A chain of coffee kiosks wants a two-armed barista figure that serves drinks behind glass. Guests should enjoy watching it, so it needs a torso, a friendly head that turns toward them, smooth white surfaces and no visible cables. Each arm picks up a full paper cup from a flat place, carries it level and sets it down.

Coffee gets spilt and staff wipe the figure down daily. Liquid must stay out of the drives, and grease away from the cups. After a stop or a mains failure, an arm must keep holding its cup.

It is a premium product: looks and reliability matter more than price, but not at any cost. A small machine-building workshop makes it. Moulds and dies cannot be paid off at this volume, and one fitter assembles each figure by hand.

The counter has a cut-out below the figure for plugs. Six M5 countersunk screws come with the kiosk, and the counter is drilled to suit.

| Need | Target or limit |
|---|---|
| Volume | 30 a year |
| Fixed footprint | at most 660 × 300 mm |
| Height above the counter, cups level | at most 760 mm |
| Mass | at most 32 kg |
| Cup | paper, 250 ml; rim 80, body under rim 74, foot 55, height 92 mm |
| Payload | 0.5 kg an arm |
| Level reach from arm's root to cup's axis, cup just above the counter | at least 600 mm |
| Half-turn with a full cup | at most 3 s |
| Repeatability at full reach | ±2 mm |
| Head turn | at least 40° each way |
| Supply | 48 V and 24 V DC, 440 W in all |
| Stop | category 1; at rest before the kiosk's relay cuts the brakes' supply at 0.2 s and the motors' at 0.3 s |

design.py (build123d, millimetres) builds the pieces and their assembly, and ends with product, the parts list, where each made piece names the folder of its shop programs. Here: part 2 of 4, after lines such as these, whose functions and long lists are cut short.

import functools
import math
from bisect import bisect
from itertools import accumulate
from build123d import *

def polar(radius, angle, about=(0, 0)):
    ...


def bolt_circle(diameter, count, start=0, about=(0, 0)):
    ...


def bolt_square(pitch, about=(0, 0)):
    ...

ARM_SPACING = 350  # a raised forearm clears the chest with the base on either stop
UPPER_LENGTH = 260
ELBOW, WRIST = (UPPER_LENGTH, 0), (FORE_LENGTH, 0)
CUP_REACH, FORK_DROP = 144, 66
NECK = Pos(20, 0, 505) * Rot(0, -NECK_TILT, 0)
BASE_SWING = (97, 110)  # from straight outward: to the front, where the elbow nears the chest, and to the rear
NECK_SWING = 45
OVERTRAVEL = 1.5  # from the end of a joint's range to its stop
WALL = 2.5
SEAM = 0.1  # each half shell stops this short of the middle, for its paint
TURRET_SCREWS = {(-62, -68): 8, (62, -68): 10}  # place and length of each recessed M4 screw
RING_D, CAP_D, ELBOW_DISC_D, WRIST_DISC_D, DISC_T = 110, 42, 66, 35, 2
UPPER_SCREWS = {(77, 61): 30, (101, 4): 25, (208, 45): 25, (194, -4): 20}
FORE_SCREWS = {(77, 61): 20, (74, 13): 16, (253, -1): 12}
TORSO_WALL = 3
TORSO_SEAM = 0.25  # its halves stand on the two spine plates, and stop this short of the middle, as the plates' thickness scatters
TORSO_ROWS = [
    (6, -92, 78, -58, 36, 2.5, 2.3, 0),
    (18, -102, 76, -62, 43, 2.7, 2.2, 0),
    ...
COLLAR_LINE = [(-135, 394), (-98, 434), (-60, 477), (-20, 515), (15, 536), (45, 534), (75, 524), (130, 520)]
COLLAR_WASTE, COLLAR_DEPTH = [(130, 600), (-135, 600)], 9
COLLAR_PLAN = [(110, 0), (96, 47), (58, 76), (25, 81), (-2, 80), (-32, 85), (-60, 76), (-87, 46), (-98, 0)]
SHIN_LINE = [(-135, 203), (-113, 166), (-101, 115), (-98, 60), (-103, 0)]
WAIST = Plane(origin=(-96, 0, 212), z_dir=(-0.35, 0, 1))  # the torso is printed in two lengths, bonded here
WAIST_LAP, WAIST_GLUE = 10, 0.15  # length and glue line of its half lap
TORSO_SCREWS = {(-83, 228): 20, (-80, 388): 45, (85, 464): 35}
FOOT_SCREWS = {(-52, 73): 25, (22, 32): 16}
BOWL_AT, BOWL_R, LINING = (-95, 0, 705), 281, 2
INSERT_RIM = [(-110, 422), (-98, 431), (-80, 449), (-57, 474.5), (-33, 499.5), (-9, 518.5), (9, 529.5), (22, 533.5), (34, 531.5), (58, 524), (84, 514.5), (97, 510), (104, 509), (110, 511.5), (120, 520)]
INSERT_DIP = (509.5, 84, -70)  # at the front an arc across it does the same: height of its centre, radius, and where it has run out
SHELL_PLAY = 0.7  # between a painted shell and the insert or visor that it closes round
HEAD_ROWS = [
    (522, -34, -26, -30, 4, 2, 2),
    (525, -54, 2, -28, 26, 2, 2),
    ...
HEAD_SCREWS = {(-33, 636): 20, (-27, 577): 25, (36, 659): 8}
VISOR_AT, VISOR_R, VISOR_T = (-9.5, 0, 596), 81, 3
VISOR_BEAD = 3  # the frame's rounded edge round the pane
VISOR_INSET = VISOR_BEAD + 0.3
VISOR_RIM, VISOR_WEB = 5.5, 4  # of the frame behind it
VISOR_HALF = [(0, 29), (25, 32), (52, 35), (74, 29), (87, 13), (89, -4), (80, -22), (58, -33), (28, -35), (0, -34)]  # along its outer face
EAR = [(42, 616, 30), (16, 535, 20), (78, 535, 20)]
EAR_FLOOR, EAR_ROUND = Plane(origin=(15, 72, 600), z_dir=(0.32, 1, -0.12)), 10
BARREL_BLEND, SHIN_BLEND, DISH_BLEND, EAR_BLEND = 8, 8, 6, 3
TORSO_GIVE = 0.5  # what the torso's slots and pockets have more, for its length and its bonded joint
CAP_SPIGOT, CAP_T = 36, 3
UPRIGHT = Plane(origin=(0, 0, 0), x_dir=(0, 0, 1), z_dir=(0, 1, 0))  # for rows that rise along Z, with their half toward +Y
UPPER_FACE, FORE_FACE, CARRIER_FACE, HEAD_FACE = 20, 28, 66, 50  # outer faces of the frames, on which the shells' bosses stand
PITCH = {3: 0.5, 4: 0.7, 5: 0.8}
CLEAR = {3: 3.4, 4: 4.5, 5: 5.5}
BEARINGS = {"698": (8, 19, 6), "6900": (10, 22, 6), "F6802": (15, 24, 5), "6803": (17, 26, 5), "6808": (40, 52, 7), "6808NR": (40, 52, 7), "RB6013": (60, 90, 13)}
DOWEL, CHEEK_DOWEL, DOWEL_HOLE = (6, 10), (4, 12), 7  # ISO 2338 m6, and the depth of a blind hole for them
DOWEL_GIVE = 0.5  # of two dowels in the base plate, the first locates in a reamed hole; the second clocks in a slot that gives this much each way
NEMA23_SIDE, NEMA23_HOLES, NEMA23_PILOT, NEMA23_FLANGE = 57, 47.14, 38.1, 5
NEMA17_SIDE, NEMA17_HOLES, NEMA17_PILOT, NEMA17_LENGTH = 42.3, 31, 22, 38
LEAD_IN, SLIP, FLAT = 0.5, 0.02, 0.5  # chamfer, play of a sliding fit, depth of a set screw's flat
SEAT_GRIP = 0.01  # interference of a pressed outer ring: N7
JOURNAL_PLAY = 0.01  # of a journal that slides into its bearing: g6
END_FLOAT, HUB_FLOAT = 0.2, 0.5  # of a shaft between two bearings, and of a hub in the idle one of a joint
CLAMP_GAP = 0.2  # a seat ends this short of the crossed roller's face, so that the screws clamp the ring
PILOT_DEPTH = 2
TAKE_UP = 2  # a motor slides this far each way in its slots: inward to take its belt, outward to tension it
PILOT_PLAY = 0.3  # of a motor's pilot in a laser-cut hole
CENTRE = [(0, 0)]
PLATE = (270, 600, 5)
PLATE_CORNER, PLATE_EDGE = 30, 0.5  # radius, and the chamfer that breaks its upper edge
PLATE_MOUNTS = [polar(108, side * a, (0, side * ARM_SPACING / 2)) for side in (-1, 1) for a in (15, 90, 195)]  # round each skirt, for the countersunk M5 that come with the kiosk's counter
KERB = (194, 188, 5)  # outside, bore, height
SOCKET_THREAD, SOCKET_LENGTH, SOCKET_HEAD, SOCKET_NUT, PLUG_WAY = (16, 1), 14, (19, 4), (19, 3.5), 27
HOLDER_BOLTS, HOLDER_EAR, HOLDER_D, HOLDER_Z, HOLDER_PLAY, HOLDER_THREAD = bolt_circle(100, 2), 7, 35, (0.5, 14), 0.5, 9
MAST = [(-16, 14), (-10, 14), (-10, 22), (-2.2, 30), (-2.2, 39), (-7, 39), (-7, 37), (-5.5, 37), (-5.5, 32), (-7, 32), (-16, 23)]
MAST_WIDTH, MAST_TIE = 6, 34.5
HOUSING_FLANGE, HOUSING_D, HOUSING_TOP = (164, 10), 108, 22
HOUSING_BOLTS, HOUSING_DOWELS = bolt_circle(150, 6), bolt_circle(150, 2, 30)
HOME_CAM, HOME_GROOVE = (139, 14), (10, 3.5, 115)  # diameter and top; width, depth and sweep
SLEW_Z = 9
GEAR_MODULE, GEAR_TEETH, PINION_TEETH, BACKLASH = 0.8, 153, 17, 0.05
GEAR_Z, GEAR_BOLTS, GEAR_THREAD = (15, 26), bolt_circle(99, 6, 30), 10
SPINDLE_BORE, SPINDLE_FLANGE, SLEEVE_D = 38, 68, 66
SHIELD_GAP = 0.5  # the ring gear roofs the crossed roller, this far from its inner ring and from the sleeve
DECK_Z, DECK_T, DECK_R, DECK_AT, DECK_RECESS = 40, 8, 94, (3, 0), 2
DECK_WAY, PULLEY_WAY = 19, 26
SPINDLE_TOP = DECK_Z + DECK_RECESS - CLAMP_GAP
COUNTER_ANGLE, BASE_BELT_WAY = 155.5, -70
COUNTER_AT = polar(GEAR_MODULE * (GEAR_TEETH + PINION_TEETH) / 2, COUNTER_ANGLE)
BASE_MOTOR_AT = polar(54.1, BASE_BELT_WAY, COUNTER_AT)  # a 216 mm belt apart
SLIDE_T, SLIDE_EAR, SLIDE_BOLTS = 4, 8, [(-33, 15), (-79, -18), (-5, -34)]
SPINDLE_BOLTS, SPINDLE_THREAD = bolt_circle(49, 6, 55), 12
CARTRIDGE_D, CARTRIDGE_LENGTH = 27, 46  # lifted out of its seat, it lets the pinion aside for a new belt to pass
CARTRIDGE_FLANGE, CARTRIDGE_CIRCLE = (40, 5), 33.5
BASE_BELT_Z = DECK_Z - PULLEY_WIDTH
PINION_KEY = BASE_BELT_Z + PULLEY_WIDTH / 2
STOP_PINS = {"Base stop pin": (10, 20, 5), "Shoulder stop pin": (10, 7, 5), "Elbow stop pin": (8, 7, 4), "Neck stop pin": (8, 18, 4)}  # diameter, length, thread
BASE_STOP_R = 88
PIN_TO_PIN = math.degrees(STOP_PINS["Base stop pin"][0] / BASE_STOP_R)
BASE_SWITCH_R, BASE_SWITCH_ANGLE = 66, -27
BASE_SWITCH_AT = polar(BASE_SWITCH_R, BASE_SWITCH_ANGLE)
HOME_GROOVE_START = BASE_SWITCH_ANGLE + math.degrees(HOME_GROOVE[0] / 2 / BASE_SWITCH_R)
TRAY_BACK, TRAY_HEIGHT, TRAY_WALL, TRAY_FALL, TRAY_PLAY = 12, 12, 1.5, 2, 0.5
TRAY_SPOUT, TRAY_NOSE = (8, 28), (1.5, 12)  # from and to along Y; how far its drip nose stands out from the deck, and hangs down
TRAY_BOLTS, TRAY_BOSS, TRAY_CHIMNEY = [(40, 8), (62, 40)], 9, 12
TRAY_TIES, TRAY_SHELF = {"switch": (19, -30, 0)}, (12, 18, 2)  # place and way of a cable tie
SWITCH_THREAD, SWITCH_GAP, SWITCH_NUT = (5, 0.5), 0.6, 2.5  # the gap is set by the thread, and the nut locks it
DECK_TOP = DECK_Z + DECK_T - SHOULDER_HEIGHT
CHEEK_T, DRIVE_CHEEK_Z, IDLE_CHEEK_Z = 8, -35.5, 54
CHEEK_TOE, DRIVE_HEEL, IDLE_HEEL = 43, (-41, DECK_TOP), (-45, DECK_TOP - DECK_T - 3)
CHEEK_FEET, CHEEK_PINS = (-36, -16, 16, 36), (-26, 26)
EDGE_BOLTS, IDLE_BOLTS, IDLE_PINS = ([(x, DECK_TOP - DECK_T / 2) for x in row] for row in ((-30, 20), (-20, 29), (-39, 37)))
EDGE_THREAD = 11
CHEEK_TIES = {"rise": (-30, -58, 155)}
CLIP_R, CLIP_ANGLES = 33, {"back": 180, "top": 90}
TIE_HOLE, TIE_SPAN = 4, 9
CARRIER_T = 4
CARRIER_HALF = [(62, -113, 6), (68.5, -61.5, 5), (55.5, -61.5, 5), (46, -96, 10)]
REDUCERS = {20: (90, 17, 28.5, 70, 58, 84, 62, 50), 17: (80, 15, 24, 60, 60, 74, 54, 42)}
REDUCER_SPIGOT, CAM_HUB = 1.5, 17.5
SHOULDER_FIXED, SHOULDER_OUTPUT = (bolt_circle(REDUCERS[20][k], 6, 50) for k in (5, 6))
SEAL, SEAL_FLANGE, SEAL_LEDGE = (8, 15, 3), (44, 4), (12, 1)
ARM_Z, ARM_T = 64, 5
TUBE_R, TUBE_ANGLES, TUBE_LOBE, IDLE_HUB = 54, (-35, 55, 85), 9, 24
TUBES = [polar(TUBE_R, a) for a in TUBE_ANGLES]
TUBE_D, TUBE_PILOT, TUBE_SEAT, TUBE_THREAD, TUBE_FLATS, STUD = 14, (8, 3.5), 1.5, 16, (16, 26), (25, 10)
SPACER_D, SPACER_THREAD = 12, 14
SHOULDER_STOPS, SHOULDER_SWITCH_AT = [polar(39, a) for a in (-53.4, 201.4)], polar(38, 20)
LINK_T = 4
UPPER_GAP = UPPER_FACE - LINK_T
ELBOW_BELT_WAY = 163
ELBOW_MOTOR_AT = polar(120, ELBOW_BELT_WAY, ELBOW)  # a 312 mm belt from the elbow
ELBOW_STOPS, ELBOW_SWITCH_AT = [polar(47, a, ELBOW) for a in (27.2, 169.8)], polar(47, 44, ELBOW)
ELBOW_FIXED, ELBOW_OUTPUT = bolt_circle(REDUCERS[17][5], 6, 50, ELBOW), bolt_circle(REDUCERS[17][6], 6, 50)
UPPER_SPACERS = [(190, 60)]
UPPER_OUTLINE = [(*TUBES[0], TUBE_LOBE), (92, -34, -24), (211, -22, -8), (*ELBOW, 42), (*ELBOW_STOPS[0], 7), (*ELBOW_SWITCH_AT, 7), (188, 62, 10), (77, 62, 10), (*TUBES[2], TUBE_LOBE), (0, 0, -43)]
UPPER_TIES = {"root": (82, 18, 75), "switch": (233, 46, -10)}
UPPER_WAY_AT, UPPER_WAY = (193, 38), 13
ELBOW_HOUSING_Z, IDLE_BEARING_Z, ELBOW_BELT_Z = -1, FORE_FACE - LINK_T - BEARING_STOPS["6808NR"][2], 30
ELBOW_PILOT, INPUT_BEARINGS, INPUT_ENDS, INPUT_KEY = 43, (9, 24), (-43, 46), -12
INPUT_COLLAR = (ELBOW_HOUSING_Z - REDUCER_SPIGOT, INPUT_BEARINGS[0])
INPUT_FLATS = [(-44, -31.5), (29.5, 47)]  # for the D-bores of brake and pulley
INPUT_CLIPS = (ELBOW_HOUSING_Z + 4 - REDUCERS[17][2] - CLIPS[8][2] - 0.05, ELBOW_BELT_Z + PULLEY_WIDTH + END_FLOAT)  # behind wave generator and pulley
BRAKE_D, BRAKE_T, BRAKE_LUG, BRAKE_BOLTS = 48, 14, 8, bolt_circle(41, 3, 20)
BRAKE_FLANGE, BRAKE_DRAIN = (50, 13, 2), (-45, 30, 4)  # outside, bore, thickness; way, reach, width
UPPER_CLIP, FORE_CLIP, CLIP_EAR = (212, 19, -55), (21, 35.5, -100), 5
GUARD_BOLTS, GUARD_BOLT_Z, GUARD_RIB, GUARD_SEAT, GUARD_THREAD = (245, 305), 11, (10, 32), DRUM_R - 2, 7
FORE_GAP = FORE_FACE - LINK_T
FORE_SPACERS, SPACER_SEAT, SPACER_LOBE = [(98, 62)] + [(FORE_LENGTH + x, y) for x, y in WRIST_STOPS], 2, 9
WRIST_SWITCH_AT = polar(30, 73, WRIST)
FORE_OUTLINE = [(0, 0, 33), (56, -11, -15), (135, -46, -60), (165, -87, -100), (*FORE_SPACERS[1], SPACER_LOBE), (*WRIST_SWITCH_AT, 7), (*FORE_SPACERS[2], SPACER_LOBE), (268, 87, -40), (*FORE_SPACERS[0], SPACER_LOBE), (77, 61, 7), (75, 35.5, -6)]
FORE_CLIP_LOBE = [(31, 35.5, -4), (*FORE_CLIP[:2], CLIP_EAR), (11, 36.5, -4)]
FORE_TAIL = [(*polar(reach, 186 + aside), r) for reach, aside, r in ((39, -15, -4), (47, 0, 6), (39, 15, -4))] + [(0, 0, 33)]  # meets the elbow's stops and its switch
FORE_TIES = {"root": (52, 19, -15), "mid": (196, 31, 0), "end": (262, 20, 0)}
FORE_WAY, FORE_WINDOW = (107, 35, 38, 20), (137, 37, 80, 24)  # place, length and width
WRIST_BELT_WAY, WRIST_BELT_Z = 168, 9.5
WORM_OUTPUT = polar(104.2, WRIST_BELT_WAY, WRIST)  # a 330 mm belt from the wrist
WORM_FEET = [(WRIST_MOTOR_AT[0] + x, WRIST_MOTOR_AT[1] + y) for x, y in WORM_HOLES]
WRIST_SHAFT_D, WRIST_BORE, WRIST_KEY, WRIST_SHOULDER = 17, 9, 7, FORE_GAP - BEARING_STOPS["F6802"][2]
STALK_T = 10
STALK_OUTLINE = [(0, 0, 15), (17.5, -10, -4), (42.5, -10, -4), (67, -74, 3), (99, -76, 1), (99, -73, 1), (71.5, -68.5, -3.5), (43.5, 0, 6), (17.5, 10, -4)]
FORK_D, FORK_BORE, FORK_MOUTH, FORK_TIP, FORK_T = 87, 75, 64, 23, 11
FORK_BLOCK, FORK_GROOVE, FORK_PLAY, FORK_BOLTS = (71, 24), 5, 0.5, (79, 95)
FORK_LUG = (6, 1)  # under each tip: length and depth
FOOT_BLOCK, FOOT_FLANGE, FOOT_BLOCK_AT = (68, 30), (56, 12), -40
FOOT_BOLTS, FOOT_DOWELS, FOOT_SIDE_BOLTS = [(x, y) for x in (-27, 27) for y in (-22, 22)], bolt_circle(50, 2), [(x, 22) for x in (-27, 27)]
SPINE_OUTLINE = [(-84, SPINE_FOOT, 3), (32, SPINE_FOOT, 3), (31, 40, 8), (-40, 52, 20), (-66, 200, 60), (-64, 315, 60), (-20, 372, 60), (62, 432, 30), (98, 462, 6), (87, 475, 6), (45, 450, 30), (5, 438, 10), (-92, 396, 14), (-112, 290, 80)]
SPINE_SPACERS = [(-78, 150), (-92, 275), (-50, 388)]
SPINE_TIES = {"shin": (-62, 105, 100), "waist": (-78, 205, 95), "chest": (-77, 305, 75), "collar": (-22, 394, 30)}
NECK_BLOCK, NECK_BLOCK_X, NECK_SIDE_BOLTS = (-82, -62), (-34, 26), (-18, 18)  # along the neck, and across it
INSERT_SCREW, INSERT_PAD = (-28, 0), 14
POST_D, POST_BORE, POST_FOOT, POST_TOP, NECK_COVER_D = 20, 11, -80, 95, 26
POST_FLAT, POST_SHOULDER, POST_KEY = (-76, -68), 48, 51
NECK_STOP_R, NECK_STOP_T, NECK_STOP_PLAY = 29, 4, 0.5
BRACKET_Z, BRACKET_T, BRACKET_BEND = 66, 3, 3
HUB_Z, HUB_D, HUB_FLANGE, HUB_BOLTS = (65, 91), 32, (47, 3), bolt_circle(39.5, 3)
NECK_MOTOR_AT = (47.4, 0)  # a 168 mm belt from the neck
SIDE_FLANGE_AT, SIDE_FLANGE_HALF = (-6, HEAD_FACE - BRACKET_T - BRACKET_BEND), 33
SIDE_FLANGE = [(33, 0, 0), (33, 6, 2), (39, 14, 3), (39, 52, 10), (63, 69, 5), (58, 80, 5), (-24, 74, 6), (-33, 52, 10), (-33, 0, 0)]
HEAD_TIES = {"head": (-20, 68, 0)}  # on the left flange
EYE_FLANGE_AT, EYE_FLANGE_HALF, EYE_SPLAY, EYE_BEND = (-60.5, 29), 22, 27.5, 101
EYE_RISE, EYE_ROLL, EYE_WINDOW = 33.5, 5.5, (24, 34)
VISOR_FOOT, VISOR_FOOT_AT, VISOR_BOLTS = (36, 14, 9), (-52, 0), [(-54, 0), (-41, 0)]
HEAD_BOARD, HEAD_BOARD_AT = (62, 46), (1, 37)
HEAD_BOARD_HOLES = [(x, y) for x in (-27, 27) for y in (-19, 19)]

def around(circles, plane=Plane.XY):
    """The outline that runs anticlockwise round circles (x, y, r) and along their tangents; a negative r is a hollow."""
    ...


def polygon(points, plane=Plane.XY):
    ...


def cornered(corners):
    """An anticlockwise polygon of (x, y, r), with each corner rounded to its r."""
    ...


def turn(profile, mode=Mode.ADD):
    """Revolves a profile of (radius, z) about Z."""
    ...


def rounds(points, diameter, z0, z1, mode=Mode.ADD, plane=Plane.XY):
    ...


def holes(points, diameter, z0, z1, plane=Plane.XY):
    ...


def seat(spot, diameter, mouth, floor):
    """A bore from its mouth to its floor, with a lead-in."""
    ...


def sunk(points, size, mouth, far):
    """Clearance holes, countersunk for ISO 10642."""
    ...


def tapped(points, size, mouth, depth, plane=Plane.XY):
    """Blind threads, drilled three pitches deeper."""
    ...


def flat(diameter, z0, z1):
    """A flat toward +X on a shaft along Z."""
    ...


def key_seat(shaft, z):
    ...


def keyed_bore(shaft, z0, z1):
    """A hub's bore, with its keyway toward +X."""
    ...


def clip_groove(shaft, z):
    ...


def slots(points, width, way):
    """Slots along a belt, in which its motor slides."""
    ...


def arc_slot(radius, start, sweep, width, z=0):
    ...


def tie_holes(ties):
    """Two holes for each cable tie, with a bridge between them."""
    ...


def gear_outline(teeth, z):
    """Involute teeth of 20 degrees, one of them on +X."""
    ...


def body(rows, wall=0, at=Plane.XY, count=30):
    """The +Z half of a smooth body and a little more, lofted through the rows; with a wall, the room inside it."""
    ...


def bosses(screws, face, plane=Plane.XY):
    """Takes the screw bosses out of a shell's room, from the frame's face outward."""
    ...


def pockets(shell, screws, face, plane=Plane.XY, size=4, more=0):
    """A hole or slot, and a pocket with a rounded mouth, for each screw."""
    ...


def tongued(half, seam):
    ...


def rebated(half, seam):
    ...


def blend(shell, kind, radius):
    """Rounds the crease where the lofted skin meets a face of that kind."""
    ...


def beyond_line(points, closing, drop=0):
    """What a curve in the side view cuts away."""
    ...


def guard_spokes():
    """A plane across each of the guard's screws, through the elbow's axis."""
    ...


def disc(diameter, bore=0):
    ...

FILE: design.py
def make_elbow_disc():
    return disc(ELBOW_DISC_D)


def make_wrist_disc():
    return disc(WRIST_DISC_D)


def make_centre_cap():
    with BuildPart() as cap:
        rounds([(0, 0)], CAP_SPIGOT, 0, DISC_T)
        rounds([(0, 0)], CAP_D, DISC_T, DISC_T + CAP_T)
        fillet(cap.edges().sort_by(Axis.Z)[-1], CAP_T - 0.5)
    return cap.part


def collar(depth):
    """Trims the wall where it overhangs the opening round the neck, to a depth under its edge."""
    with BuildPart() as opening:
        with BuildSketch():
            with BuildLine():
                Spline(*COLLAR_PLAN, *[(x, -y) for x, y in COLLAR_PLAN[-2:0:-1]], periodic=True)
            make_face()
        extrude(amount=590, dir=(0, 0, 1))
        extrude(beyond_line(COLLAR_LINE, COLLAR_WASTE, drop=depth), 130, both=True, mode=Mode.INTERSECT)
    return opening.part


@functools.cache
def torso_half():
    shin = lambda back: Pos(back, 0, 0) * beyond_line(SHIN_LINE, [(-160, 0)])
    with BuildPart() as shell:
        add(body(TORSO_ROWS, 0, UPRIGHT, 44))
        split(bisect_by=Plane.ZX.offset(SEAM))
        extrude(shin(0), 80, both=True, mode=Mode.SUBTRACT)
        blend(shell, GeomType.EXTRUSION, SHIN_BLEND)
        with BuildPart(mode=Mode.SUBTRACT):
            add(body(TORSO_ROWS, TORSO_WALL, UPRIGHT, 44))
            extrude(shin(TORSO_WALL), 80, both=True, mode=Mode.SUBTRACT)
            bosses(TORSO_SCREWS | FOOT_SCREWS, -UPPER_FACE, Plane.XZ)
        extrude(beyond_line(COLLAR_LINE, COLLAR_WASTE), 130, both=True, mode=Mode.SUBTRACT)
        add(collar(COLLAR_DEPTH), mode=Mode.SUBTRACT)
        pockets(shell, TORSO_SCREWS | FOOT_SCREWS, -UPPER_FACE, Plane.XZ, more=TORSO_GIVE)
    return shell.part


def waist_core(wall, top):
    """What lies deeper than a wall under the skin, from just below the waist to a height above it."""
    with BuildPart() as core:
        add(body(TORSO_ROWS, wall, UPRIGHT, 44))
        split(bisect_by=WAIST.offset(-1))
        split(bisect_by=WAIST.offset(top), keep=Keep.BOTTOM)
    return core.part


@functools.cache
def chest_half():
    with BuildPart() as shell:
        add(torso_half())
        split(bisect_by=WAIST)
        add(waist_core((TORSO_WALL - WAIST_GLUE) / 2, WAIST_LAP + WAIST_GLUE), mode=Mode.SUBTRACT)
        split(bisect_by=Plane.ZX.offset(TORSO_SEAM))
    return shell.part


def make_chest_shell_right():
    return tongued(chest_half(), "chest")


def make_chest_shell_left():
    return mirror(rebated(chest_half(), "chest"), Plane.XZ)


@functools.cache
def foot_half():
    with BuildPart() as shell:
        add(torso_half())
        split(bisect_by=WAIST.offset(WAIST_LAP), keep=Keep.BOTTOM)
        with BuildPart(mode=Mode.SUBTRACT):
            rounds(CENTRE, 160, 0, WAIST_LAP + 1, plane=WAIST)
            add(waist_core((TORSO_WALL + WAIST_GLUE) / 2, WAIST_LAP + 2), mode=Mode.SUBTRACT)
        split(bisect_by=Plane.ZX.offset(TORSO_SEAM))
    return shell.part


def make_foot_shell_right():
    return tongued(foot_half(), "foot")


def make_foot_shell_left():
    return mirror(rebated(foot_half(), "foot"), Plane.XZ)


def make_chest_insert():
    """The black lining of the collar, with a dished floor."""
    neck = Plane(NECK)
    with BuildPart() as insert:
        add(body(TORSO_ROWS, TORSO_WALL + SHELL_PLAY, UPRIGHT, 44))
        split(bisect_by=Plane.ZX.offset(SEAM))
        with Locations(BOWL_AT):
            Sphere(BOWL_R + LINING, rotation=(0, -90, 0), mode=Mode.INTERSECT)
        with BuildPart(mode=Mode.SUBTRACT):
            add(body(TORSO_ROWS, TORSO_WALL + SHELL_PLAY + LINING, UPRIGHT, 44))
            add(collar(2 * COLLAR_DEPTH))
            with Locations(BOWL_AT):
                Sphere(BOWL_R, rotation=(0, -90, 0), mode=Mode.INTERSECT)
        extrude(beyond_line(INSERT_RIM, COLLAR_WASTE), 130, both=True, mode=Mode.SUBTRACT)
        height, radius, run_out = INSERT_DIP
        holes([(0, height)], 2 * radius, INSERT_RIM[0][0], run_out, Plane.YZ)
        extrude(insert.faces().sort_by(Axis.Y)[0], SEAM)
        mirror(about=Plane.XZ)
        extrude(around([(0, 0, 15), (*INSERT_SCREW, 7)], neck.offset(NECK_BLOCK[1])), INSERT_PAD)
        holes([(0, 0)], POST_D + 0.6, NECK_BLOCK[1], 0, neck)
        holes([INSERT_SCREW], CLEAR[4], NECK_BLOCK[1], 0, neck)
    return insert.part


def visor_outline(grow=0):
    """Points round the visor, laid flat."""
    with BuildSketch() as flat:
        with BuildLine():
            Spline(*VISOR_HALF, *[(-u, v) for u, v in VISOR_HALF[-2:0:-1]], periodic=True)
        make_face()
    rim = flat.edge()
    spots = [(rim @ (k / 60), (rim % (k / 60)).cross(Vector(0, 0, 1))) for k in range(60)]
    return [point + out * math.copysign(1, out.dot(point)) * grow for point, out in spots]


def visor_fan(grow=0):
    """All that lies behind and before the visor's outline, seen from the axis that it is bent round."""
    rims = [[Vector(VISOR_AT) + Vector(-far, far * math.tan(p.X / VISOR_R), p.Y) for p in visor_outline(grow)] for far in (20, 100)]
    return Solid.make_loft([Wire([Edge.make_spline(rim, periodic=True, parameters=list(range(61)))]) for rim in rims], ruled=True)


def pane(radius, grow=0):
    with BuildPart() as bent:
        with Locations(VISOR_AT):
            Cylinder(radius, 100)
            Cylinder(radius - VISOR_T, 100, mode=Mode.SUBTRACT)
        add(visor_fan(grow), mode=Mode.INTERSECT)
    return bent.part


def make_visor():
    return pane(VISOR_R, -VISOR_INSET)


def make_visor_frame():
    # It holds the visor on the head bracket, so that both head shells come off
    radius, floor = VISOR_R - VISOR_T, NECK * Pos(0, 0, BRACKET_Z + BRACKET_T)
    length, width, height = VISOR_FOOT
    nose, toe = VISOR_AT[0] - radius + 1, VISOR_FOOT_AT[0] - length / 2
    brow, chin = VISOR_AT[2] + VISOR_HALF[0][1] - 2, VISOR_AT[2] + VISOR_HALF[-1][1] + 2
    root = [(floor * Pos(toe + x, 0, z)).position for x, z in ((1, 1), (11, 1), (11, height + 1))]
    with BuildPart() as frame:
        add(pane(VISOR_R))
        fillet(frame.faces().sort_by(SortBy.AREA)[-1].edges(), VISOR_BEAD - 0.5)
        add(visor_fan(-VISOR_BEAD), mode=Mode.SUBTRACT)
        add(pane(radius, -1))
        add(visor_fan(-1 - VISOR_RIM), mode=Mode.SUBTRACT)
        extrude(polygon([(nose + 5, brow), (nose, brow), (nose, chin), *[(p.X, p.Z) for p in root]], Plane.XZ), VISOR_WEB / 2, both=True)
        with BuildSketch(Plane(floor)), Locations(VISOR_FOOT_AT):
            RectangleRounded(length, width, 3)
        extrude(amount=height)
        holes(VISOR_BOLTS, CLEAR[3], 0, height, Plane(floor))
    return frame.part


@functools.cache
def head_half():
    def ear(grow):
        with BuildPart() as hollow:
            extrude(around([(x, z, r + grow) for x, z, r in EAR], Plane.XZ), -100)
            split(bisect_by=EAR_FLOOR.offset(-grow))
            fillet(hollow.faces().sort_by(Axis.Y)[0].edges(), EAR_ROUND + grow)
        return hollow.part

    with BuildPart() as shell:
        add(body(HEAD_ROWS, 0, UPRIGHT))
        with BuildPart(mode=Mode.SUBTRACT):
            add(body(HEAD_ROWS, WALL, UPRIGHT))
            add(ear(WALL), mode=Mode.SUBTRACT)
            bosses(HEAD_SCREWS, -HEAD_FACE, Plane.XZ)
        split(bisect_by=Plane.ZX.offset(SEAM))
        add(ear(0), mode=Mode.SUBTRACT)
        fillet(shell.faces().sort_by(SortBy.AREA)[-1].inner_wires()[0].edges(), EAR_BLEND)
        add(visor_fan(SHELL_PLAY), mode=Mode.SUBTRACT)
        holes([(0, 0)], NECK_COVER_D + 4, 0, 60, Plane(NECK))
        pockets(shell, HEAD_SCREWS, -HEAD_FACE, Plane.XZ, size=3)
    return shell.part


def make_head_shell_right():
    return tongued(head_half(), "head")


def make_head_shell_left():
    return mirror(rebated(head_half(), "head"), Plane.XZ)


# ================================================================ base joint
def arm_foot(side):
    """On the counter under an arm, with X pointing outward."""
    return Pos(0, side * ARM_SPACING / 2) * Rot(0, 0, side * 90)


def under_arms(points):
    return [tuple((arm_foot(side) * Pos(point)).position)[:2] for side in (-1, 1) for point in points]


def under_torso(points):
    return [(FOOT_BLOCK_AT + x, y) for x, y in points]


def swing_range(side):
    front, rear = BASE_SWING
    return sorted((side * front, -side * rear))


def base_stops():
    beyond = OVERTRAVEL + PIN_TO_PIN
    return [polar(BASE_STOP_R, side * 90 + end + math.copysign(beyond, end), (0, side * ARM_SPACING / 2)) for side in (-1, 1) for end in swing_range(side)]


def holder_outline(grow=0, z=0):
    return around([circle for spot in HOLDER_BOLTS for circle in ((*spot, HOLDER_EAR + grow), (0, 0, HOLDER_D / 2 + 2 + grow))], Plane.XY.offset(z))


def dowel_slot(pair, z=0):
    """The slot for the second of two dowels; it points at the first."""
    (xa, ya), (xb, yb) = pair
    with BuildSketch(Plane.XY.offset(z)) as slot, Locations((xb, yb)):
        SlotCenterToCenter(2 * DOWEL_GIVE, DOWEL[0] + SLIP, rotation=math.degrees(math.atan2(yb - ya, xb - xa)))
    return slot.sketch


def make_base_plate():
    with BuildPart() as plate:
        with BuildSketch():
            RectangleRounded(*PLATE[:2], PLATE_CORNER)
        extrude(amount=PLATE[2])
        chamfer(plate.edges().group_by(Axis.Z)[-1], PLATE_EDGE)
        holes(under_arms(HOUSING_BOLTS) + base_stops(), 5, 0, PLATE[2])
        holes(under_arms(HOUSING_DOWELS) + under_torso(FOOT_DOWELS), DOWEL[0], 0, PLATE[2])
        for side in (-1, 1):
            extrude(arm_foot(side) * holder_outline(HOLDER_PLAY), PLATE[2], mode=Mode.SUBTRACT)
        holes(under_torso(CENTRE), PLUG_WAY, 0, PLATE[2])
        sunk(under_torso(FOOT_BOLTS), 5, 0, PLATE[2])
        sunk(PLATE_MOUNTS, 5, PLATE[2], 0)
    return plate.part


def make_kerb():
    """Bonded to the plate with silicone just inside the turret's skirt, it keeps spills and wash water out, and grease and belt dust in."""
    return tube(*KERB)


def home_groove():
    """It lies under the base switch while the arm is swung anticlockwise from straight outward."""
    width, _, sweep = HOME_GROOVE
    return arc_slot(BASE_SWITCH_R, HOME_GROOVE_START, sweep, width, HOME_CAM[1])


def make_base_housing():
    seat, top, (flange, flange_top), (cam, cam_top) = BEARINGS["RB6013"][1] / 2, HOUSING_TOP - CLAMP_GAP, HOUSING_FLANGE, HOME_CAM
    outside = [(flange / 2, PLATE[2]), (flange / 2, flange_top), (cam / 2, flange_top), (cam / 2, cam_top), (HOUSING_D / 2, cam_top), (HOUSING_D / 2, top)]
    with BuildPart() as housing:
        turn([*outside, (seat, top), (seat, SLEW_Z), (seat - 4, SLEW_Z), (seat - 4, PLATE[2])])
        chamfer(housing.edges().group_by(Axis.Z)[-1], LEAD_IN)
        extrude(home_groove(), HOME_GROOVE[1], dir=(0, 0, -1), mode=Mode.SUBTRACT)
        holes(HOUSING_BOLTS, CLEAR[5], PLATE[2], flange_top)
        holes(HOUSING_DOWELS[:1], DOWEL[0] + SLIP, PLATE[2], flange_top)
        extrude(dowel_slot(HOUSING_DOWELS, PLATE[2]), flange_top - PLATE[2], mode=Mode.SUBTRACT)
        tapped(GEAR_BOLTS, 4, top, -GEAR_THREAD)
        tapped(HOLDER_BOLTS, 4, PLATE[2], HOLDER_THREAD)
    return housing.part


def make_socket_holder():
    """Its mast holds the feed on the axis, and the socket's nut from turning. It comes out downward through the plate, with socket and feed."""
    bottom, top = HOLDER_Z
    with BuildPart() as holder:
        extrude(holder_outline(z=bottom), PLATE[2] - bottom)
        rounds(CENTRE, HOLDER_D, bottom, top)
        extrude(polygon(MAST, Plane.XZ), MAST_WIDTH / 2, both=True)
        holes(CENTRE, PLUG_WAY, bottom, PLATE[2])
        holes(CENTRE, SOCKET_THREAD[0] + 0.4, bottom, top)  # M16 panel socket
        sunk(HOLDER_BOLTS, 4, bottom, PLATE[2])
    return holder.part


def make_ring_gear():
    """Fixed; it also clamps the crossed roller's outer ring, and roofs its seal. Its teeth get an adhesive NSF H1 grease, renewed yearly with a turret shell off."""
    with BuildPart() as gear:
        extrude(gear_outline(GEAR_TEETH, GEAR_Z[0]), GEAR_Z[1] - GEAR_Z[0])
        holes(CENTRE, SLEEVE_D + 2 * SHIELD_GAP, *GEAR_Z)
        holes(CENTRE, BEARINGS["RB6013"][1] - 8, GEAR_Z[0], HOUSING_TOP + SHIELD_GAP)
        seat(CENTRE[0], HOUSING_D + 4 * SLIP, GEAR_Z[0], HOUSING_TOP)
        sunk(GEAR_BOLTS, 4, GEAR_Z[1], HOUSING_TOP)
    return gear.part


def make_spindle():
    shank, top = BEARINGS["RB6013"][0] / 2, SPINDLE_TOP
    with BuildPart() as spindle:
        turn([(SPINDLE_BORE / 2, SLEW_Z - 2.5), (SPINDLE_FLANGE / 2, SLEW_Z - 2.5), (SPINDLE_FLANGE / 2, SLEW_Z), (shank, SLEW_Z), (shank, top), (SPINDLE_BORE / 2, top)])
        chamfer(spindle.edges().group_by(Axis.Z)[-1], LEAD_IN)
        tapped(SPINDLE_BOLTS, 4, top, -SPINDLE_THREAD)
    return spindle.part


def tube(outside, bore, length):
    with BuildPart() as sleeve:
        turn([(bore / 2, 0), (outside / 2, 0), (outside / 2, length), (bore / 2, length)])
    return sleeve.part


def make_spindle_sleeve():
    return tube(SLEEVE_D, BEARINGS["RB6013"][0] + 0.2, DECK_Z - HOUSING_TOP)


def under_cheek(row):
    return [(x, -DRIVE_CHEEK_Z - CHEEK_T / 2) for x in row]


def cartridge_bolts(about=(0, 0)):
    return bolt_circle(CARTRIDGE_CIRCLE, 4, 45, about)


def make_deck():
    in_edge = lambda spots: [(x, DECK_T / 2) for x, _ in spots]
    with BuildPart() as deck:
        with BuildSketch():
            with Locations(DECK_AT):
                Circle(DECK_R)
            with Locations((0, -IDLE_CHEEK_Z)):
                Rectangle(3 * DECK_R, IDLE_CHEEK_Z + CARRIER_FACE - CARRIER_T, align=(Align.CENTER, Align.MIN), mode=Mode.INTERSECT)
        extrude(amount=DECK_T)
        seat(CENTRE[0], BEARINGS["RB6013"][0] + 2 * SLIP, 0, DECK_RECESS)
        holes(CENTRE, DECK_WAY, 0, DECK_T)
        holes([BASE_MOTOR_AT], PULLEY_WAY, 0, DECK_T)
        holes(SLIDE_BOLTS + TRAY_BOLTS, 4, 0, DECK_T)
        holes([(BASE_STOP_R, 0)], 5, 0, DECK_T)
        seat(COUNTER_AT, CARTRIDGE_D, DECK_T, 0)
        holes(cartridge_bolts(COUNTER_AT), 3, 0, DECK_T)
        holes([BASE_SWITCH_AT], SWITCH_THREAD[0], 0, DECK_T)
        sunk(SPINDLE_BOLTS, 4, DECK_T, 0)
        sunk(under_cheek(CHEEK_FEET), 4, 0, DECK_T)
        holes(under_cheek(CHEEK_PINS), CHEEK_DOWEL[0], 0, DECK_T)
        holes(in_edge(IDLE_PINS), CHEEK_DOWEL[0], IDLE_CHEEK_Z - DOWEL_HOLE, IDLE_CHEEK_Z, Plane.XZ)
        tapped(in_edge(EDGE_BOLTS + IDLE_BOLTS), 4, IDLE_CHEEK_Z, -EDGE_THREAD, Plane.XZ)
        tapped(in_edge(EDGE_BOLTS), 4, CARRIER_T - CARRIER_FACE, EDGE_THREAD, Plane.XZ)
    return deck.part


def tray_outline(inset):
    """The front of the deck, round the drive cheek's toe."""
    gap = inset + TRAY_PLAY
    with BuildSketch() as plan:
        with Locations(DECK_AT):
            Circle(DECK_R - inset)
        with Locations((TRAY_BACK + inset, gap - IDLE_CHEEK_Z)):
            Rectangle(DECK_R, IDLE_CHEEK_Z + CARRIER_FACE - CARRIER_T - 2 * gap, align=Align.MIN, mode=Mode.INTERSECT)
        with Locations(*under_cheek([0])):
            Rectangle(2 * (CHEEK_TOE + gap), CHEEK_T + 2 * gap, mode=Mode.SUBTRACT)
        fillet(plan.vertices().filter_by(lambda v: abs(v.X - CHEEK_TOE - gap) > 1), 5 - inset)
    return plan.sketch


def make_drip_tray():
    """It catches what comes in at the turret's mouth, keeps it from belt, gear and bearing, and lets it run down outside the kerb."""
    (near, far), (nose, drop), front = TRAY_SPOUT, TRAY_NOSE, DECK_AT[0] + DECK_R
    with BuildPart() as tray:
        rounds([DECK_AT], 2 * (DECK_R + nose), -drop, TRAY_HEIGHT)
        holes([DECK_AT], 2 * DECK_R + TRAY_PLAY, -drop, 0)
        with Locations((front, (near + far) / 2)):
            Box(16, far - near + 2 * TRAY_WALL, 4 * TRAY_HEIGHT, mode=Mode.INTERSECT)
        extrude(tray_outline(0), TRAY_HEIGHT)
        with BuildPart(mode=Mode.SUBTRACT):
            extrude(tray_outline(TRAY_WALL), TRAY_HEIGHT)
            with Locations((front, (near + far) / 2)):
                Box(16, far - near, 2 * TRAY_HEIGHT)
            split(bisect_by=Plane(Pos(front, 0, TRAY_WALL) * Rot(0, TRAY_FALL, 0)))
        rounds(TRAY_BOLTS, TRAY_BOSS, 0, TRAY_HEIGHT)
        holes(TRAY_BOLTS, CLEAR[4], 0, TRAY_HEIGHT)
        rounds([BASE_SWITCH_AT], TRAY_CHIMNEY + 2 * TRAY_WALL, 0, TRAY_HEIGHT)
        holes([BASE_SWITCH_AT], TRAY_CHIMNEY, 0, TRAY_HEIGHT)
        with Locations((TRAY_BACK, TRAY_TIES["switch"][1], TRAY_HEIGHT)):
            Box(*TRAY_SHELF, align=(Align.MIN, Align.CENTER, Align.MAX))
        holes(tie_holes(TRAY_TIES), TIE_HOLE, TRAY_HEIGHT - TRAY_SHELF[2], TRAY_HEIGHT)
    return tray.part

def make_motor_slide():
    """It carries the base motor, and slides on the deck to tension the belt."""
    with BuildPart() as slide:
        with BuildSketch() as plan:
            with Locations(BASE_MOTOR_AT):
                face = RectangleRounded(NEMA23_SIDE, NEMA23_SIDE, 4.5)
            ears = [add(around([(*spot, SLIDE_EAR), (*BASE_MOTOR_AT, SLIDE_EAR)])) for spot in SLIDE_BOLTS]
            smooth = [corner for shape in (face, *ears) for corner in shape.vertices()]
            fillet([corner for corner in plan.vertices() if all(corner.distance_to(other) > 0.1 for other in smooth)], 1)
        extrude(amount=SLIDE_T)
        holes([BASE_MOTOR_AT], NEMA23_PILOT + PILOT_PLAY, 0, SLIDE_T)  # NEMA 23 face
        holes(bolt_square(NEMA23_HOLES, BASE_MOTOR_AT), 4, 0, SLIDE_T)
        extrude(slots(SLIDE_BOLTS, CLEAR[4], BASE_BELT_WAY), SLIDE_T, mode=Mode.SUBTRACT)
    return slide.part


def housed(name):
    """Diameter and depth of a bearing's seat."""
    return BEARINGS[name][1] - SEAT_GRIP, BEARINGS[name][2]


def make_cartridge():
    (outside, width), (flange, thickness) = housed("6900"), CARTRIDGE_FLANGE
    with BuildPart() as cartridge:
        rounds(CENTRE, CARTRIDGE_D - SLIP, 0, CARTRIDGE_LENGTH)
        chamfer(cartridge.edges().filter_by(GeomType.CIRCLE), LEAD_IN)
        rounds(CENTRE, flange, DECK_T, DECK_T + thickness)
        holes(CENTRE, round(outside) - 3, 0, CARTRIDGE_LENGTH)
        seat(CENTRE[0], outside, 0, width)
        seat(CENTRE[0], outside, CARTRIDGE_LENGTH, CARTRIDGE_LENGTH - width)
        holes(cartridge_bolts(), CLEAR[3], DECK_T, DECK_T + thickness)
    return cartridge.part


def make_bearing_spacer():
    bore, _, width = BEARINGS["6900"]
    return tube(bore + 3, bore + 0.2, CARTRIDGE_LENGTH - 2 * width)


def make_pinion_shaft():
    journal, groove = BEARINGS["6900"][0], DECK_Z + CARTRIDGE_LENGTH + END_FLOAT
    with BuildPart() as shaft:
        extrude(gear_outline(PINION_TEETH, GEAR_Z[0]), BASE_BELT_Z - GEAR_Z[0])
        rounds(CENTRE, journal - JOURNAL_PLAY, BASE_BELT_Z, groove + 3.5)
        chamfer(shaft.edges().sort_by(Axis.Z)[-1], LEAD_IN)
        clip_groove(journal, groove)
        key_seat(journal, PINION_KEY)
    return shaft.part


# ================================================================ shoulder
def cheek_outline(heel, bottom):
    return around([(0, 0, 45), (heel + 2, bottom + 2, 2), (CHEEK_TOE - 2, bottom + 2, 2), (CHEEK_TOE - 4, -90, 4), (10, -78, -8), (14, -57, -12)])


def clip_bolts():
    return [polar(CLIP_R, angle) for angle in CLIP_ANGLES.values()]


def make_drive_cheek():
    with BuildPart() as cheek:
        extrude(cheek_outline(*DRIVE_HEEL), CHEEK_T)
        seat(CENTRE[0], REDUCERS[20][4] + 2 * SLIP, 0, PILOT_DEPTH)
        seat(CENTRE[0], NEMA23_PILOT + 2 * SLIP, CHEEK_T, 0)  # NEMA 23 face
        holes(bolt_square(NEMA23_HOLES), 4, 0, CHEEK_T)
        holes(SHOULDER_FIXED + clip_bolts(), 3, 0, CHEEK_T)
        holes(tie_holes(CHEEK_TIES), TIE_HOLE, 0, CHEEK_T)
        holes([(x, CHEEK_T / 2) for x in CHEEK_PINS], CHEEK_DOWEL[0] + SLIP, -DECK_TOP - DOWEL_HOLE, -DECK_TOP, Plane.XZ)
        tapped([(x, CHEEK_T / 2) for x in CHEEK_FEET], 4, -DECK_TOP, -EDGE_THREAD, Plane.XZ)
    return cheek.part


def make_seal_ring():
    """Pressed into the drive cheek up to its flange, it holds the seal that keeps the reducer's grease from the motor."""
    mouth, floor = PILOT_DEPTH - SEAL_FLANGE[1], PILOT_DEPTH + SEAL[2]
    with BuildPart() as ring:
        rounds(CENTRE, SEAL_FLANGE[0], mouth, PILOT_DEPTH)
        rounds(CENTRE, NEMA23_PILOT + 4 * SLIP, PILOT_DEPTH, floor + SEAL_LEDGE[1])
        chamfer(ring.edges().sort_by(Axis.Z)[-1], LEAD_IN)
        holes(CENTRE, SEAL_LEDGE[0], mouth, CHEEK_T)
        holes(CENTRE, CAM_HUB + 3.5, mouth, PILOT_DEPTH - LEAD_IN)
        seat(CENTRE[0], SEAL[1], PILOT_DEPTH - LEAD_IN, floor)
    return ring.part


def make_idle_cheek():
    outside, width = housed("6808")
    with BuildPart() as cheek:
        extrude(cheek_outline(*IDLE_HEEL), CHEEK_T)
        holes(CENTRE, round(outside) - 3, 0, CHEEK_T)
        seat(CENTRE[0], outside, CHEEK_T, CHEEK_T - width)
        holes(SHOULDER_STOPS, 5, 0, CHEEK_T)
        holes([SHOULDER_SWITCH_AT], SWITCH_THREAD[0], 0, CHEEK_T)
        holes(EDGE_BOLTS, CLEAR[4], 0, CHEEK_T)
        holes(IDLE_PINS, CHEEK_DOWEL[0] + SLIP, 0, CHEEK_T)
        sunk(IDLE_BOLTS, 4, CHEEK_T, 0)
    return cheek.part


def make_shell_carrier():
    with BuildPart() as carrier:
        extrude(cornered(CARRIER_HALF + [(-x, y, r) for x, y, r in CARRIER_HALF[::-1]]), CARRIER_T)
        holes(TURRET_SCREWS, 4, 0, CARRIER_T)
        holes(EDGE_BOLTS, CLEAR[4], 0, CARRIER_T)
    return carrier.part


def make_drive_arm():
    """Its outer face is on Z = 0; its pilot enters the reducer's output ring, and shuts the grease in."""
    pilot, top = REDUCERS[20][7] + 2 - 2 * SLIP, ARM_T + PILOT_DEPTH
    with BuildPart() as arm:
        extrude(around([(0, 0, 36)] + [(*spot, TUBE_LOBE) for spot in TUBES]), ARM_T)
        rounds(CENTRE, pilot, ARM_T, top)
        chamfer(arm.edges().sort_by(Axis.Z)[-1], LEAD_IN)
        for spot in TUBES:
            seat(spot, TUBE_D, ARM_T, ARM_T - TUBE_SEAT)
        sunk(SHOULDER_OUTPUT, 3, 0, ARM_T)
        sunk(TUBES, 5, 0, ARM_T)
    return arm.part


def make_idle_arm():
    """Its inner face is on Z = 0. Its hollow hub floats in the idle cheek's bearing, so that the reducer alone locates the arm."""
    bore, _, width = BEARINGS["6808"]
    cheek = IDLE_CHEEK_Z + CHEEK_T - ARM_Z
    with BuildPart() as arm:
        extrude(around([(0, 0, IDLE_HUB)] + [(*spot, TUBE_LOBE) for spot in TUBES]), ARM_T)
        rounds(CENTRE, bore + 3, cheek + HUB_FLOAT, 0)
        rounds(CENTRE, bore - SLIP, cheek - width, 0)
        chamfer(arm.edges().sort_by(Axis.Z)[0], LEAD_IN)
        holes(CENTRE, bore - 10, cheek - width, ARM_T)
        for spot in TUBES:
            seat(spot, TUBE_D, 0, TUBE_SEAT)
        sunk(TUBES, 5, ARM_T, 0)
    return arm.part


def make_shoulder_tube():
    """It stands on an upper arm's plate at Z = 0 with a pilot in it, and its far end enters a seat in the drive or idle arm."""
    (pilot, reach), length = TUBE_PILOT, ARM_Z + TUBE_SEAT - UPPER_FACE
    with BuildPart() as post:
        rounds(CENTRE, TUBE_D - 2 * SLIP, 0, length)
        rounds(CENTRE, pilot - SLIP, -reach, 0)
        chamfer([post.edges().sort_by(Axis.Z)[k] for k in (0, -1)], LEAD_IN)
        holes(CENTRE, 5 - PITCH[5], -reach, length)
        holes(CENTRE, 5, -reach, TUBE_THREAD - reach)
        holes(CENTRE, 5, length - TUBE_THREAD, length)
        with PolarLocations(0, 2):
            flat(TUBE_D, *TUBE_FLATS)  # for a 13 mm spanner
    return post.part


def spacer(length, play=0):
    with BuildPart() as post:
        rounds(CENTRE, SPACER_D - play, 0, length)
        chamfer(post.edges().filter_by(GeomType.CIRCLE), LEAD_IN)
        holes(CENTRE, 5 - PITCH[5], 0, length)
        holes(CENTRE, 5, 0, SPACER_THREAD)
        holes(CENTRE, 5, length - SPACER_THREAD, length)
    return post.part


def make_link_spacer():
    return spacer(2 * UPPER_GAP)


def make_forearm_spacer():
    """Its ends enter bored seats in both plates, and so keep the wrist's two bearings in line."""
    return spacer(2 * (FORE_GAP + SPACER_SEAT), 2 * SLIP)


# ================================================================ upper arm and elbow
def upper_plate():
    with BuildPart() as plate:
        extrude(around(UPPER_OUTLINE), LINK_T)
        holes(TUBES, TUBE_PILOT[0], 0, LINK_T)
        holes(UPPER_SPACERS, CLEAR[5], 0, LINK_T)
        holes(UPPER_SCREWS, 4, 0, LINK_T)
    return plate.part


def make_upper_window_plate():
    with BuildPart() as plate:
        add(upper_plate())
        with BuildSketch(), Locations(ELBOW_MOTOR_AT):
            RectangleRounded(NEMA23_SIDE + 2 * TAKE_UP + 2, NEMA23_SIDE + 3, 10)
        extrude(amount=LINK_T, mode=Mode.SUBTRACT)
        holes([ELBOW], REDUCERS[17][3] + 3, 0, LINK_T)
        holes(ELBOW_FIXED + [UPPER_CLIP[:2]], 3, 0, LINK_T)
        holes([UPPER_WAY_AT], UPPER_WAY, 0, LINK_T)
        holes(tie_holes(UPPER_TIES), TIE_HOLE, 0, LINK_T)
    return plate.part


def make_upper_motor_plate():
    with BuildPart() as plate:
        add(upper_plate())
        extrude(slots([ELBOW_MOTOR_AT], NEMA23_PILOT + PILOT_PLAY, ELBOW_BELT_WAY), LINK_T, mode=Mode.SUBTRACT)  # NEMA 23 face
        extrude(slots(bolt_square(NEMA23_HOLES, ELBOW_MOTOR_AT), CLEAR[4], ELBOW_BELT_WAY), LINK_T, mode=Mode.SUBTRACT)
        holes(ELBOW_STOPS, 4, 0, LINK_T)
        seat(ELBOW, ELBOW_PILOT + 2 * SLIP, 0, LINK_T)
        holes(ELBOW_FIXED, CLEAR[3], 0, LINK_T)
        holes([ELBOW_SWITCH_AT], SWITCH_THREAD[0], 0, LINK_T)
    return plate.part


def make_elbow_housing():
    """It centres the reducer, carries the input shaft, and is the hub of the forearm's idle bearing."""
    outside, width = housed("698")
    with BuildPart() as housing:
        rounds(CENTRE, REDUCERS[17][0], ELBOW_HOUSING_Z, UPPER_GAP)
        rounds(CENTRE, ELBOW_PILOT, UPPER_GAP, IDLE_BEARING_Z - HUB_FLOAT)
        rounds(CENTRE, BEARINGS["6808NR"][0] - SLIP, UPPER_GAP, ELBOW_BELT_Z)
        chamfer(housing.edges().sort_by(Axis.Z)[-1], LEAD_IN)
        holes(CENTRE, round(outside) - 3, ELBOW_HOUSING_Z, ELBOW_BELT_Z)
        seat(CENTRE[0], REDUCERS[17][4] + 2 * SLIP, ELBOW_HOUSING_Z, INPUT_BEARINGS[0])
        seat(CENTRE[0], outside, INPUT_BEARINGS[0], INPUT_BEARINGS[0] + width)
        seat(CENTRE[0], outside, ELBOW_BELT_Z, INPUT_BEARINGS[1])
        holes([(x - UPPER_LENGTH, y) for x, y in ELBOW_FIXED], CLEAR[3], ELBOW_HOUSING_Z, UPPER_GAP)
        for spoke in guard_spokes():
            tapped(CENTRE, 3, REDUCERS[17][0] / 2, -GUARD_THREAD, spoke)
    return housing.part


def make_input_shaft(unground=0):
    """Its journals are ground, and hardened where the lip seal runs."""
    journal = BEARINGS["698"][0]
    with BuildPart() as shaft:
        rounds(CENTRE, journal - JOURNAL_PLAY + unground, *INPUT_ENDS)
        chamfer(shaft.edges().filter_by(GeomType.CIRCLE), LEAD_IN + unground / 2)
        rounds(CENTRE, journal + 3, *INPUT_COLLAR)
        for z in INPUT_CLIPS:
            clip_groove(journal, z)
        for span in INPUT_FLATS:
            flat(journal, *span)
        key_seat(journal, INPUT_KEY)
    return shaft.part


def make_brake_flange():
    """It stops the elbow's seal, and keeps a drained gap between seal and brake. Its ear lifts the cable's clip off the plate."""
    (outside, bore, thickness), (way, reach, width) = BRAKE_FLANGE, BRAKE_DRAIN
    with BuildPart() as flange:
        extrude(around([(0, 0, outside / 2), (*FORE_CLIP[:2], CLIP_EAR)]), thickness)
        holes(CENTRE, bore, 0, thickness)
        extrude(around([(0, 0, width / 2), (*polar(reach, way), width / 2)]), thickness, mode=Mode.SUBTRACT)
        holes(BRAKE_BOLTS + [FORE_CLIP[:2]], CLEAR[3], 0, thickness)
    return flange.part


# ================================================================ forearm and wrist
def forearm_plate(outline, window, inner_face):
    with BuildPart() as plate:
        extrude(around(outline), LINK_T)
        with BuildSketch(), Locations(window[:2]):
            SlotOverall(*window[2:])
        extrude(amount=LINK_T, mode=Mode.SUBTRACT)
        holes(FORE_SPACERS, CLEAR[5], 0, LINK_T)
        for spot in FORE_SPACERS:
            seat(spot, SPACER_D, inner_face, abs(inner_face - SPACER_SEAT))
        holes(FORE_SCREWS, 4, 0, LINK_T)
    return plate.part


def make_forearm_drive_plate():
    with BuildPart() as plate:
        add(forearm_plate(FORE_OUTLINE + FORE_CLIP_LOBE, FORE_WAY, LINK_T))
        seat(WRIST, housed("F6802")[0], LINK_T, 0)
        seat(CENTRE[0], REDUCERS[17][3] + 2 * SLIP, LINK_T, SEAL[2])
        holes(CENTRE, SEAL[1], 0, LINK_T)
        sunk(ELBOW_OUTPUT, 3, 0, LINK_T)
        holes(BRAKE_BOLTS + [FORE_CLIP[:2]], 3, 0, LINK_T)
        extrude(slots(WORM_FEET, CLEAR[4], WRIST_BELT_WAY), LINK_T, mode=Mode.SUBTRACT)
        holes([WRIST_SWITCH_AT], SWITCH_THREAD[0], 0, LINK_T)
        holes(tie_holes(FORE_TIES), TIE_HOLE, 0, LINK_T)
    return plate.part


def make_forearm_idle_plate():
    with BuildPart() as plate:
        add(forearm_plate(FORE_OUTLINE[1:] + FORE_OUTLINE[:1] + FORE_TAIL, FORE_WINDOW, 0))
        seat(CENTRE[0], housed("6808NR")[0], 0, LINK_T)
        seat(WRIST, housed("F6802")[0], 0, LINK_T)
        extrude(slots([WORM_OUTPUT], 19, WRIST_BELT_WAY), LINK_T, mode=Mode.SUBTRACT)
    return plate.part


def make_wrist_shaft():
    """Its own two shoulders set the end float, whatever the widths of stalk and pulley."""
    journal, _, width = BEARINGS["F6802"]
    end = WRIST_SHOULDER + width
    with BuildPart() as shaft:
        rounds(CENTRE, journal - JOURNAL_PLAY, -end, end)
        chamfer(shaft.edges().filter_by(GeomType.CIRCLE), LEAD_IN)
        rounds(CENTRE, WRIST_SHAFT_D, -WRIST_SHOULDER, WRIST_SHOULDER - END_FLOAT)
        rounds(CENTRE, WRIST_SHAFT_D + 3, 1 - WRIST_SHOULDER, -STALK_T / 2)
        holes(CENTRE, WRIST_BORE, -end, end)
        key_seat(WRIST_SHAFT_D, WRIST_KEY)
    return shaft.part


def make_stalk():
    with BuildPart() as stalk:
        extrude(around(STALK_OUTLINE), STALK_T)
        with Locations(Rot(0, 0, -90)):
            keyed_bore(WRIST_SHAFT_D, 0, STALK_T)
        holes([(0, STALK_T / 2)], 4, 0, 20, Plane.XZ)
        holes([(x, STALK_T / 2) for x in FORK_BOLTS], 4, FORK_DROP, FORK_DROP + FORK_T, Plane.XZ)
    return stalk.part


def fork_bolts():
    return [(x - CUP_REACH, 0) for x in FORK_BOLTS]


def fork_groove():
    with BuildSketch(Plane.XY.offset(-FORK_T)) as groove, Locations((-FORK_BORE / 2 - 2.5, 0)):
        RectangleRounded(FORK_BLOCK[0] / 2, STALK_T + FORK_PLAY, 3.5, align=(Align.MAX, Align.CENTER))
    return groove.sketch


def make_fork():
    """About the cup's axis, with its top on Z = 0."""
    length, width = FORK_BLOCK
    with BuildPart() as fork:
        with BuildSketch() as plan:
            Circle(FORK_D / 2)
            Rectangle(length, width, align=(Align.MAX, Align.CENTER))
            fillet(plan.vertices().group_by(Axis.X)[1], 4.5)
            Circle(FORK_BORE / 2, mode=Mode.SUBTRACT)
            Rectangle(FORK_D, FORK_MOUTH, align=(Align.MIN, Align.CENTER), mode=Mode.SUBTRACT)
            split(bisect_by=Plane.YZ.offset(FORK_TIP), keep=Keep.BOTTOM)
            fillet(plan.vertices().filter_by(lambda v: v.X > 0 or v.X < 1 - length), 1.5)
        extrude(amount=-FORK_T - FORK_LUG[1])
        with Locations((FORK_TIP - FORK_LUG[0], 0, -FORK_T)):
            Box(2 * length, FORK_D + 2, FORK_LUG[1], align=(Align.MAX, Align.CENTER, Align.MAX), mode=Mode.SUBTRACT)
        extrude(fork_groove(), FORK_GROOVE, mode=Mode.SUBTRACT)
        sunk(fork_bolts(), 4, 0, -FORK_T)
    return fork.part


# ================================================================ spine, neck and head
def spine_bolts():
    foot = [(FOOT_BLOCK_AT + x, PLATE[2] + z) for x, z in FOOT_SIDE_BOLTS]
    neck = [(NECK * Pos(x, 0, sum(NECK_BLOCK) / 2)).position for x in NECK_SIDE_BOLTS]
    return foot + SPINE_SPACERS + [(p.X, p.Z) for p in neck]


def make_spine_plate():
    with BuildPart() as plate:
        extrude(cornered(SPINE_OUTLINE), LINK_T)
        holes(spine_bolts(), CLEAR[5], 0, LINK_T)
        holes(TORSO_SCREWS | FOOT_SCREWS, 4, 0, LINK_T)
        holes(tie_holes(SPINE_TIES), TIE_HOLE, 0, LINK_T)
    return plate.part


def make_foot_block():
    """The spine plates stand on its flanges, and are screwed to its web."""
    (length, height), upward = FOOT_BLOCK, (Align.CENTER, Align.CENTER, Align.MIN)
    with BuildPart() as block:
        Box(length, *FOOT_FLANGE, align=upward)
        Box(length, 2 * UPPER_GAP, height, align=upward)
        holes(CENTRE, SOCKET_THREAD[0] - SOCKET_THREAD[1], 0, height)
        holes(CENTRE, SOCKET_THREAD[0], 0, SOCKET_LENGTH + 2)
        holes(FOOT_BOLTS, 5, 0, FOOT_FLANGE[1])
        holes(FOOT_DOWELS[:1], DOWEL[0] + SLIP, 0, DOWEL_HOLE)
        extrude(dowel_slot(FOOT_DOWELS), DOWEL_HOLE, mode=Mode.SUBTRACT)
        holes(FOOT_SIDE_BOLTS, 5, -UPPER_GAP, UPPER_GAP, Plane.XZ)
    return block.part


def make_neck_block():
    height = NECK_BLOCK[1] - NECK_BLOCK[0]
    with BuildPart() as block:
        with Locations((NECK_BLOCK_X[0], 0)):
            Box(NECK_BLOCK_X[1] - NECK_BLOCK_X[0], 2 * UPPER_GAP, height, align=(Align.MIN, Align.CENTER, Align.MIN))
        holes(CENTRE, POST_D - 4, 0, height)
        seat(CENTRE[0], POST_D + 2 * SLIP, height, POST_FOOT - NECK_BLOCK[0])
        holes([INSERT_SCREW], 4, 0, height)
        holes([(x, height / 2) for x in NECK_SIDE_BOLTS], 5, -UPPER_GAP, UPPER_GAP, Plane.XZ)
        holes([(0, height / 2)], 4, 0, UPPER_GAP, Plane.XZ)
    return block.part


def make_neck_post():
    """The head's bearings slide onto it, and rest on the fixed pulley."""
    journal, groove = BEARINGS["6803"][0], HUB_Z[1] + END_FLOAT
    with BuildPart() as post:
        rounds(CENTRE, POST_D, POST_FOOT, POST_SHOULDER)
        rounds(CENTRE, journal - JOURNAL_PLAY, POST_SHOULDER, POST_TOP)
        chamfer([post.edges().sort_by(Axis.Z)[k] for k in (0, -1)], LEAD_IN)
        holes(CENTRE, POST_BORE, POST_FOOT, POST_TOP)
        turn([(8.1, groove), (9, groove), (9, groove + 1.1), (8.1, groove + 1.1)], Mode.SUBTRACT)  # DIN 471 17
        flat(POST_D, *POST_FLAT)
        key_seat(journal, POST_KEY)
    return post.part


def make_neck_stop():
    """Keyed to the post; its pin runs in a slot of the head bracket."""
    with BuildPart() as lever:
        extrude(around([(0, 0, 15), (0, -NECK_STOP_R, 6)]), NECK_STOP_T)
        keyed_bore(BEARINGS["6803"][0], 0, NECK_STOP_T)
        holes([(0, -NECK_STOP_R)], 4, 0, NECK_STOP_T)
    return lever.part


def make_neck_cover():
    return tube(NECK_COVER_D, POST_D + 0.5, POST_SHOULDER - NECK_BLOCK[1] - INSERT_PAD - 0.2)


def make_head_hub():
    outside, width = housed("6803")
    with BuildPart() as hub:
        rounds(CENTRE, HUB_D, *HUB_Z)
        chamfer(hub.edges().filter_by(GeomType.CIRCLE), LEAD_IN)
        rounds(CENTRE, HUB_FLANGE[0], BRACKET_Z + BRACKET_T, BRACKET_Z + BRACKET_T + HUB_FLANGE[1])
        holes(CENTRE, round(outside) - 3, *HUB_Z)
        seat(CENTRE[0], outside, HUB_Z[0], HUB_Z[0] + width)
        seat(CENTRE[0], outside, HUB_Z[1], HUB_Z[1] - width)
        holes(HUB_BOLTS, CLEAR[3], *HUB_Z)
    return hub.part


def bracket_folds():
    """For each flange of the head bracket: the root of its bend (X along it, Y outward), half its width, and its angle."""
    folds = {}
    for name, side in (("left", -1), ("right", 1)):
        folds[name + " eye"] = (Pos(EYE_FLANGE_AT[0], side * EYE_FLANGE_AT[1]) * Rot(0, 0, 90 - side * EYE_SPLAY), EYE_FLANGE_HALF, EYE_BEND)
        folds[name + " side"] = (Pos(SIDE_FLANGE_AT[0], side * SIDE_FLANGE_AT[1]) * Rot(0, 0, 90 - side * 90), SIDE_FLANGE_HALF, 90)
    return folds


def flange(name):
    """The outer face of a flange, from the end of its bend; Z points into the sheet."""
    root, _, angle = bracket_folds()[name]
    return root * Pos(0, 0, BRACKET_T + BRACKET_BEND) * Rot(angle, 0, 0) * Pos(0, 0, -BRACKET_T - BRACKET_BEND)


def eye_seat(side):
    return Pos(0, EYE_RISE) * Rot(0, 0, -side * EYE_ROLL)


def flange_outline(name):
    side = 1 if "right" in name else -1
    with BuildSketch() as outline:
        if "eye" in name:
            half, top = EYE_FLANGE_HALF, EYE_RISE + 24
            add(cornered([(half, 0, 0), (half, top, 4), (-half, top, 4), (-half, 0, 0)]))
            with Locations(eye_seat(side)):
                RectangleRounded(*EYE_WINDOW, 4, mode=Mode.SUBTRACT)
        else:
            add(cornered([(side * x, y, r) for x, y, r in SIDE_FLANGE[::side]]))
            with Locations((side * HEAD_BOARD_AT[0], HEAD_BOARD_AT[1])):
                RectangleRounded(38, 44, 8, mode=Mode.SUBTRACT)
                if side < 0:  # a driver reaches the head board's screws through these
                    with Locations(*HEAD_BOARD_HOLES):
                        Circle(3, mode=Mode.SUBTRACT)
            if side < 0:
                with Locations(*tie_holes(HEAD_TIES)):
                    Circle(TIE_HOLE / 2, mode=Mode.SUBTRACT)
    return outline.sketch


def bracket_floor():
    folds, corners = bracket_folds(), [(34, 26, 5), (70, 22, 5), (70, -22, 5), (34, -26, 5)]
    for name in ("left side", "left eye", "right eye", "right side"):
        root, half, _ = folds[name]
        corners += [(*tuple((root * Pos(x, 0)).position)[:2], 0) for x in (-half, half)]
    with BuildSketch() as floor:
        add(cornered(corners[::-1]))
        Circle(HUB_D / 2 + 0.15, mode=Mode.SUBTRACT)
        add(slots([NECK_MOTOR_AT], NEMA17_PILOT + PILOT_PLAY, 0), mode=Mode.SUBTRACT)  # NEMA 17 face
        add(slots(bolt_square(NEMA17_HOLES, NECK_MOTOR_AT), CLEAR[3], 0), mode=Mode.SUBTRACT)
        swing = NECK_SWING + OVERTRAVEL - math.degrees(NECK_STOP_PLAY / NECK_STOP_R)
        add(arc_slot(NECK_STOP_R, 180 - swing, 2 * swing, STOP_PINS["Neck stop pin"][0] + 2 * NECK_STOP_PLAY), mode=Mode.SUBTRACT)
    return floor.sketch
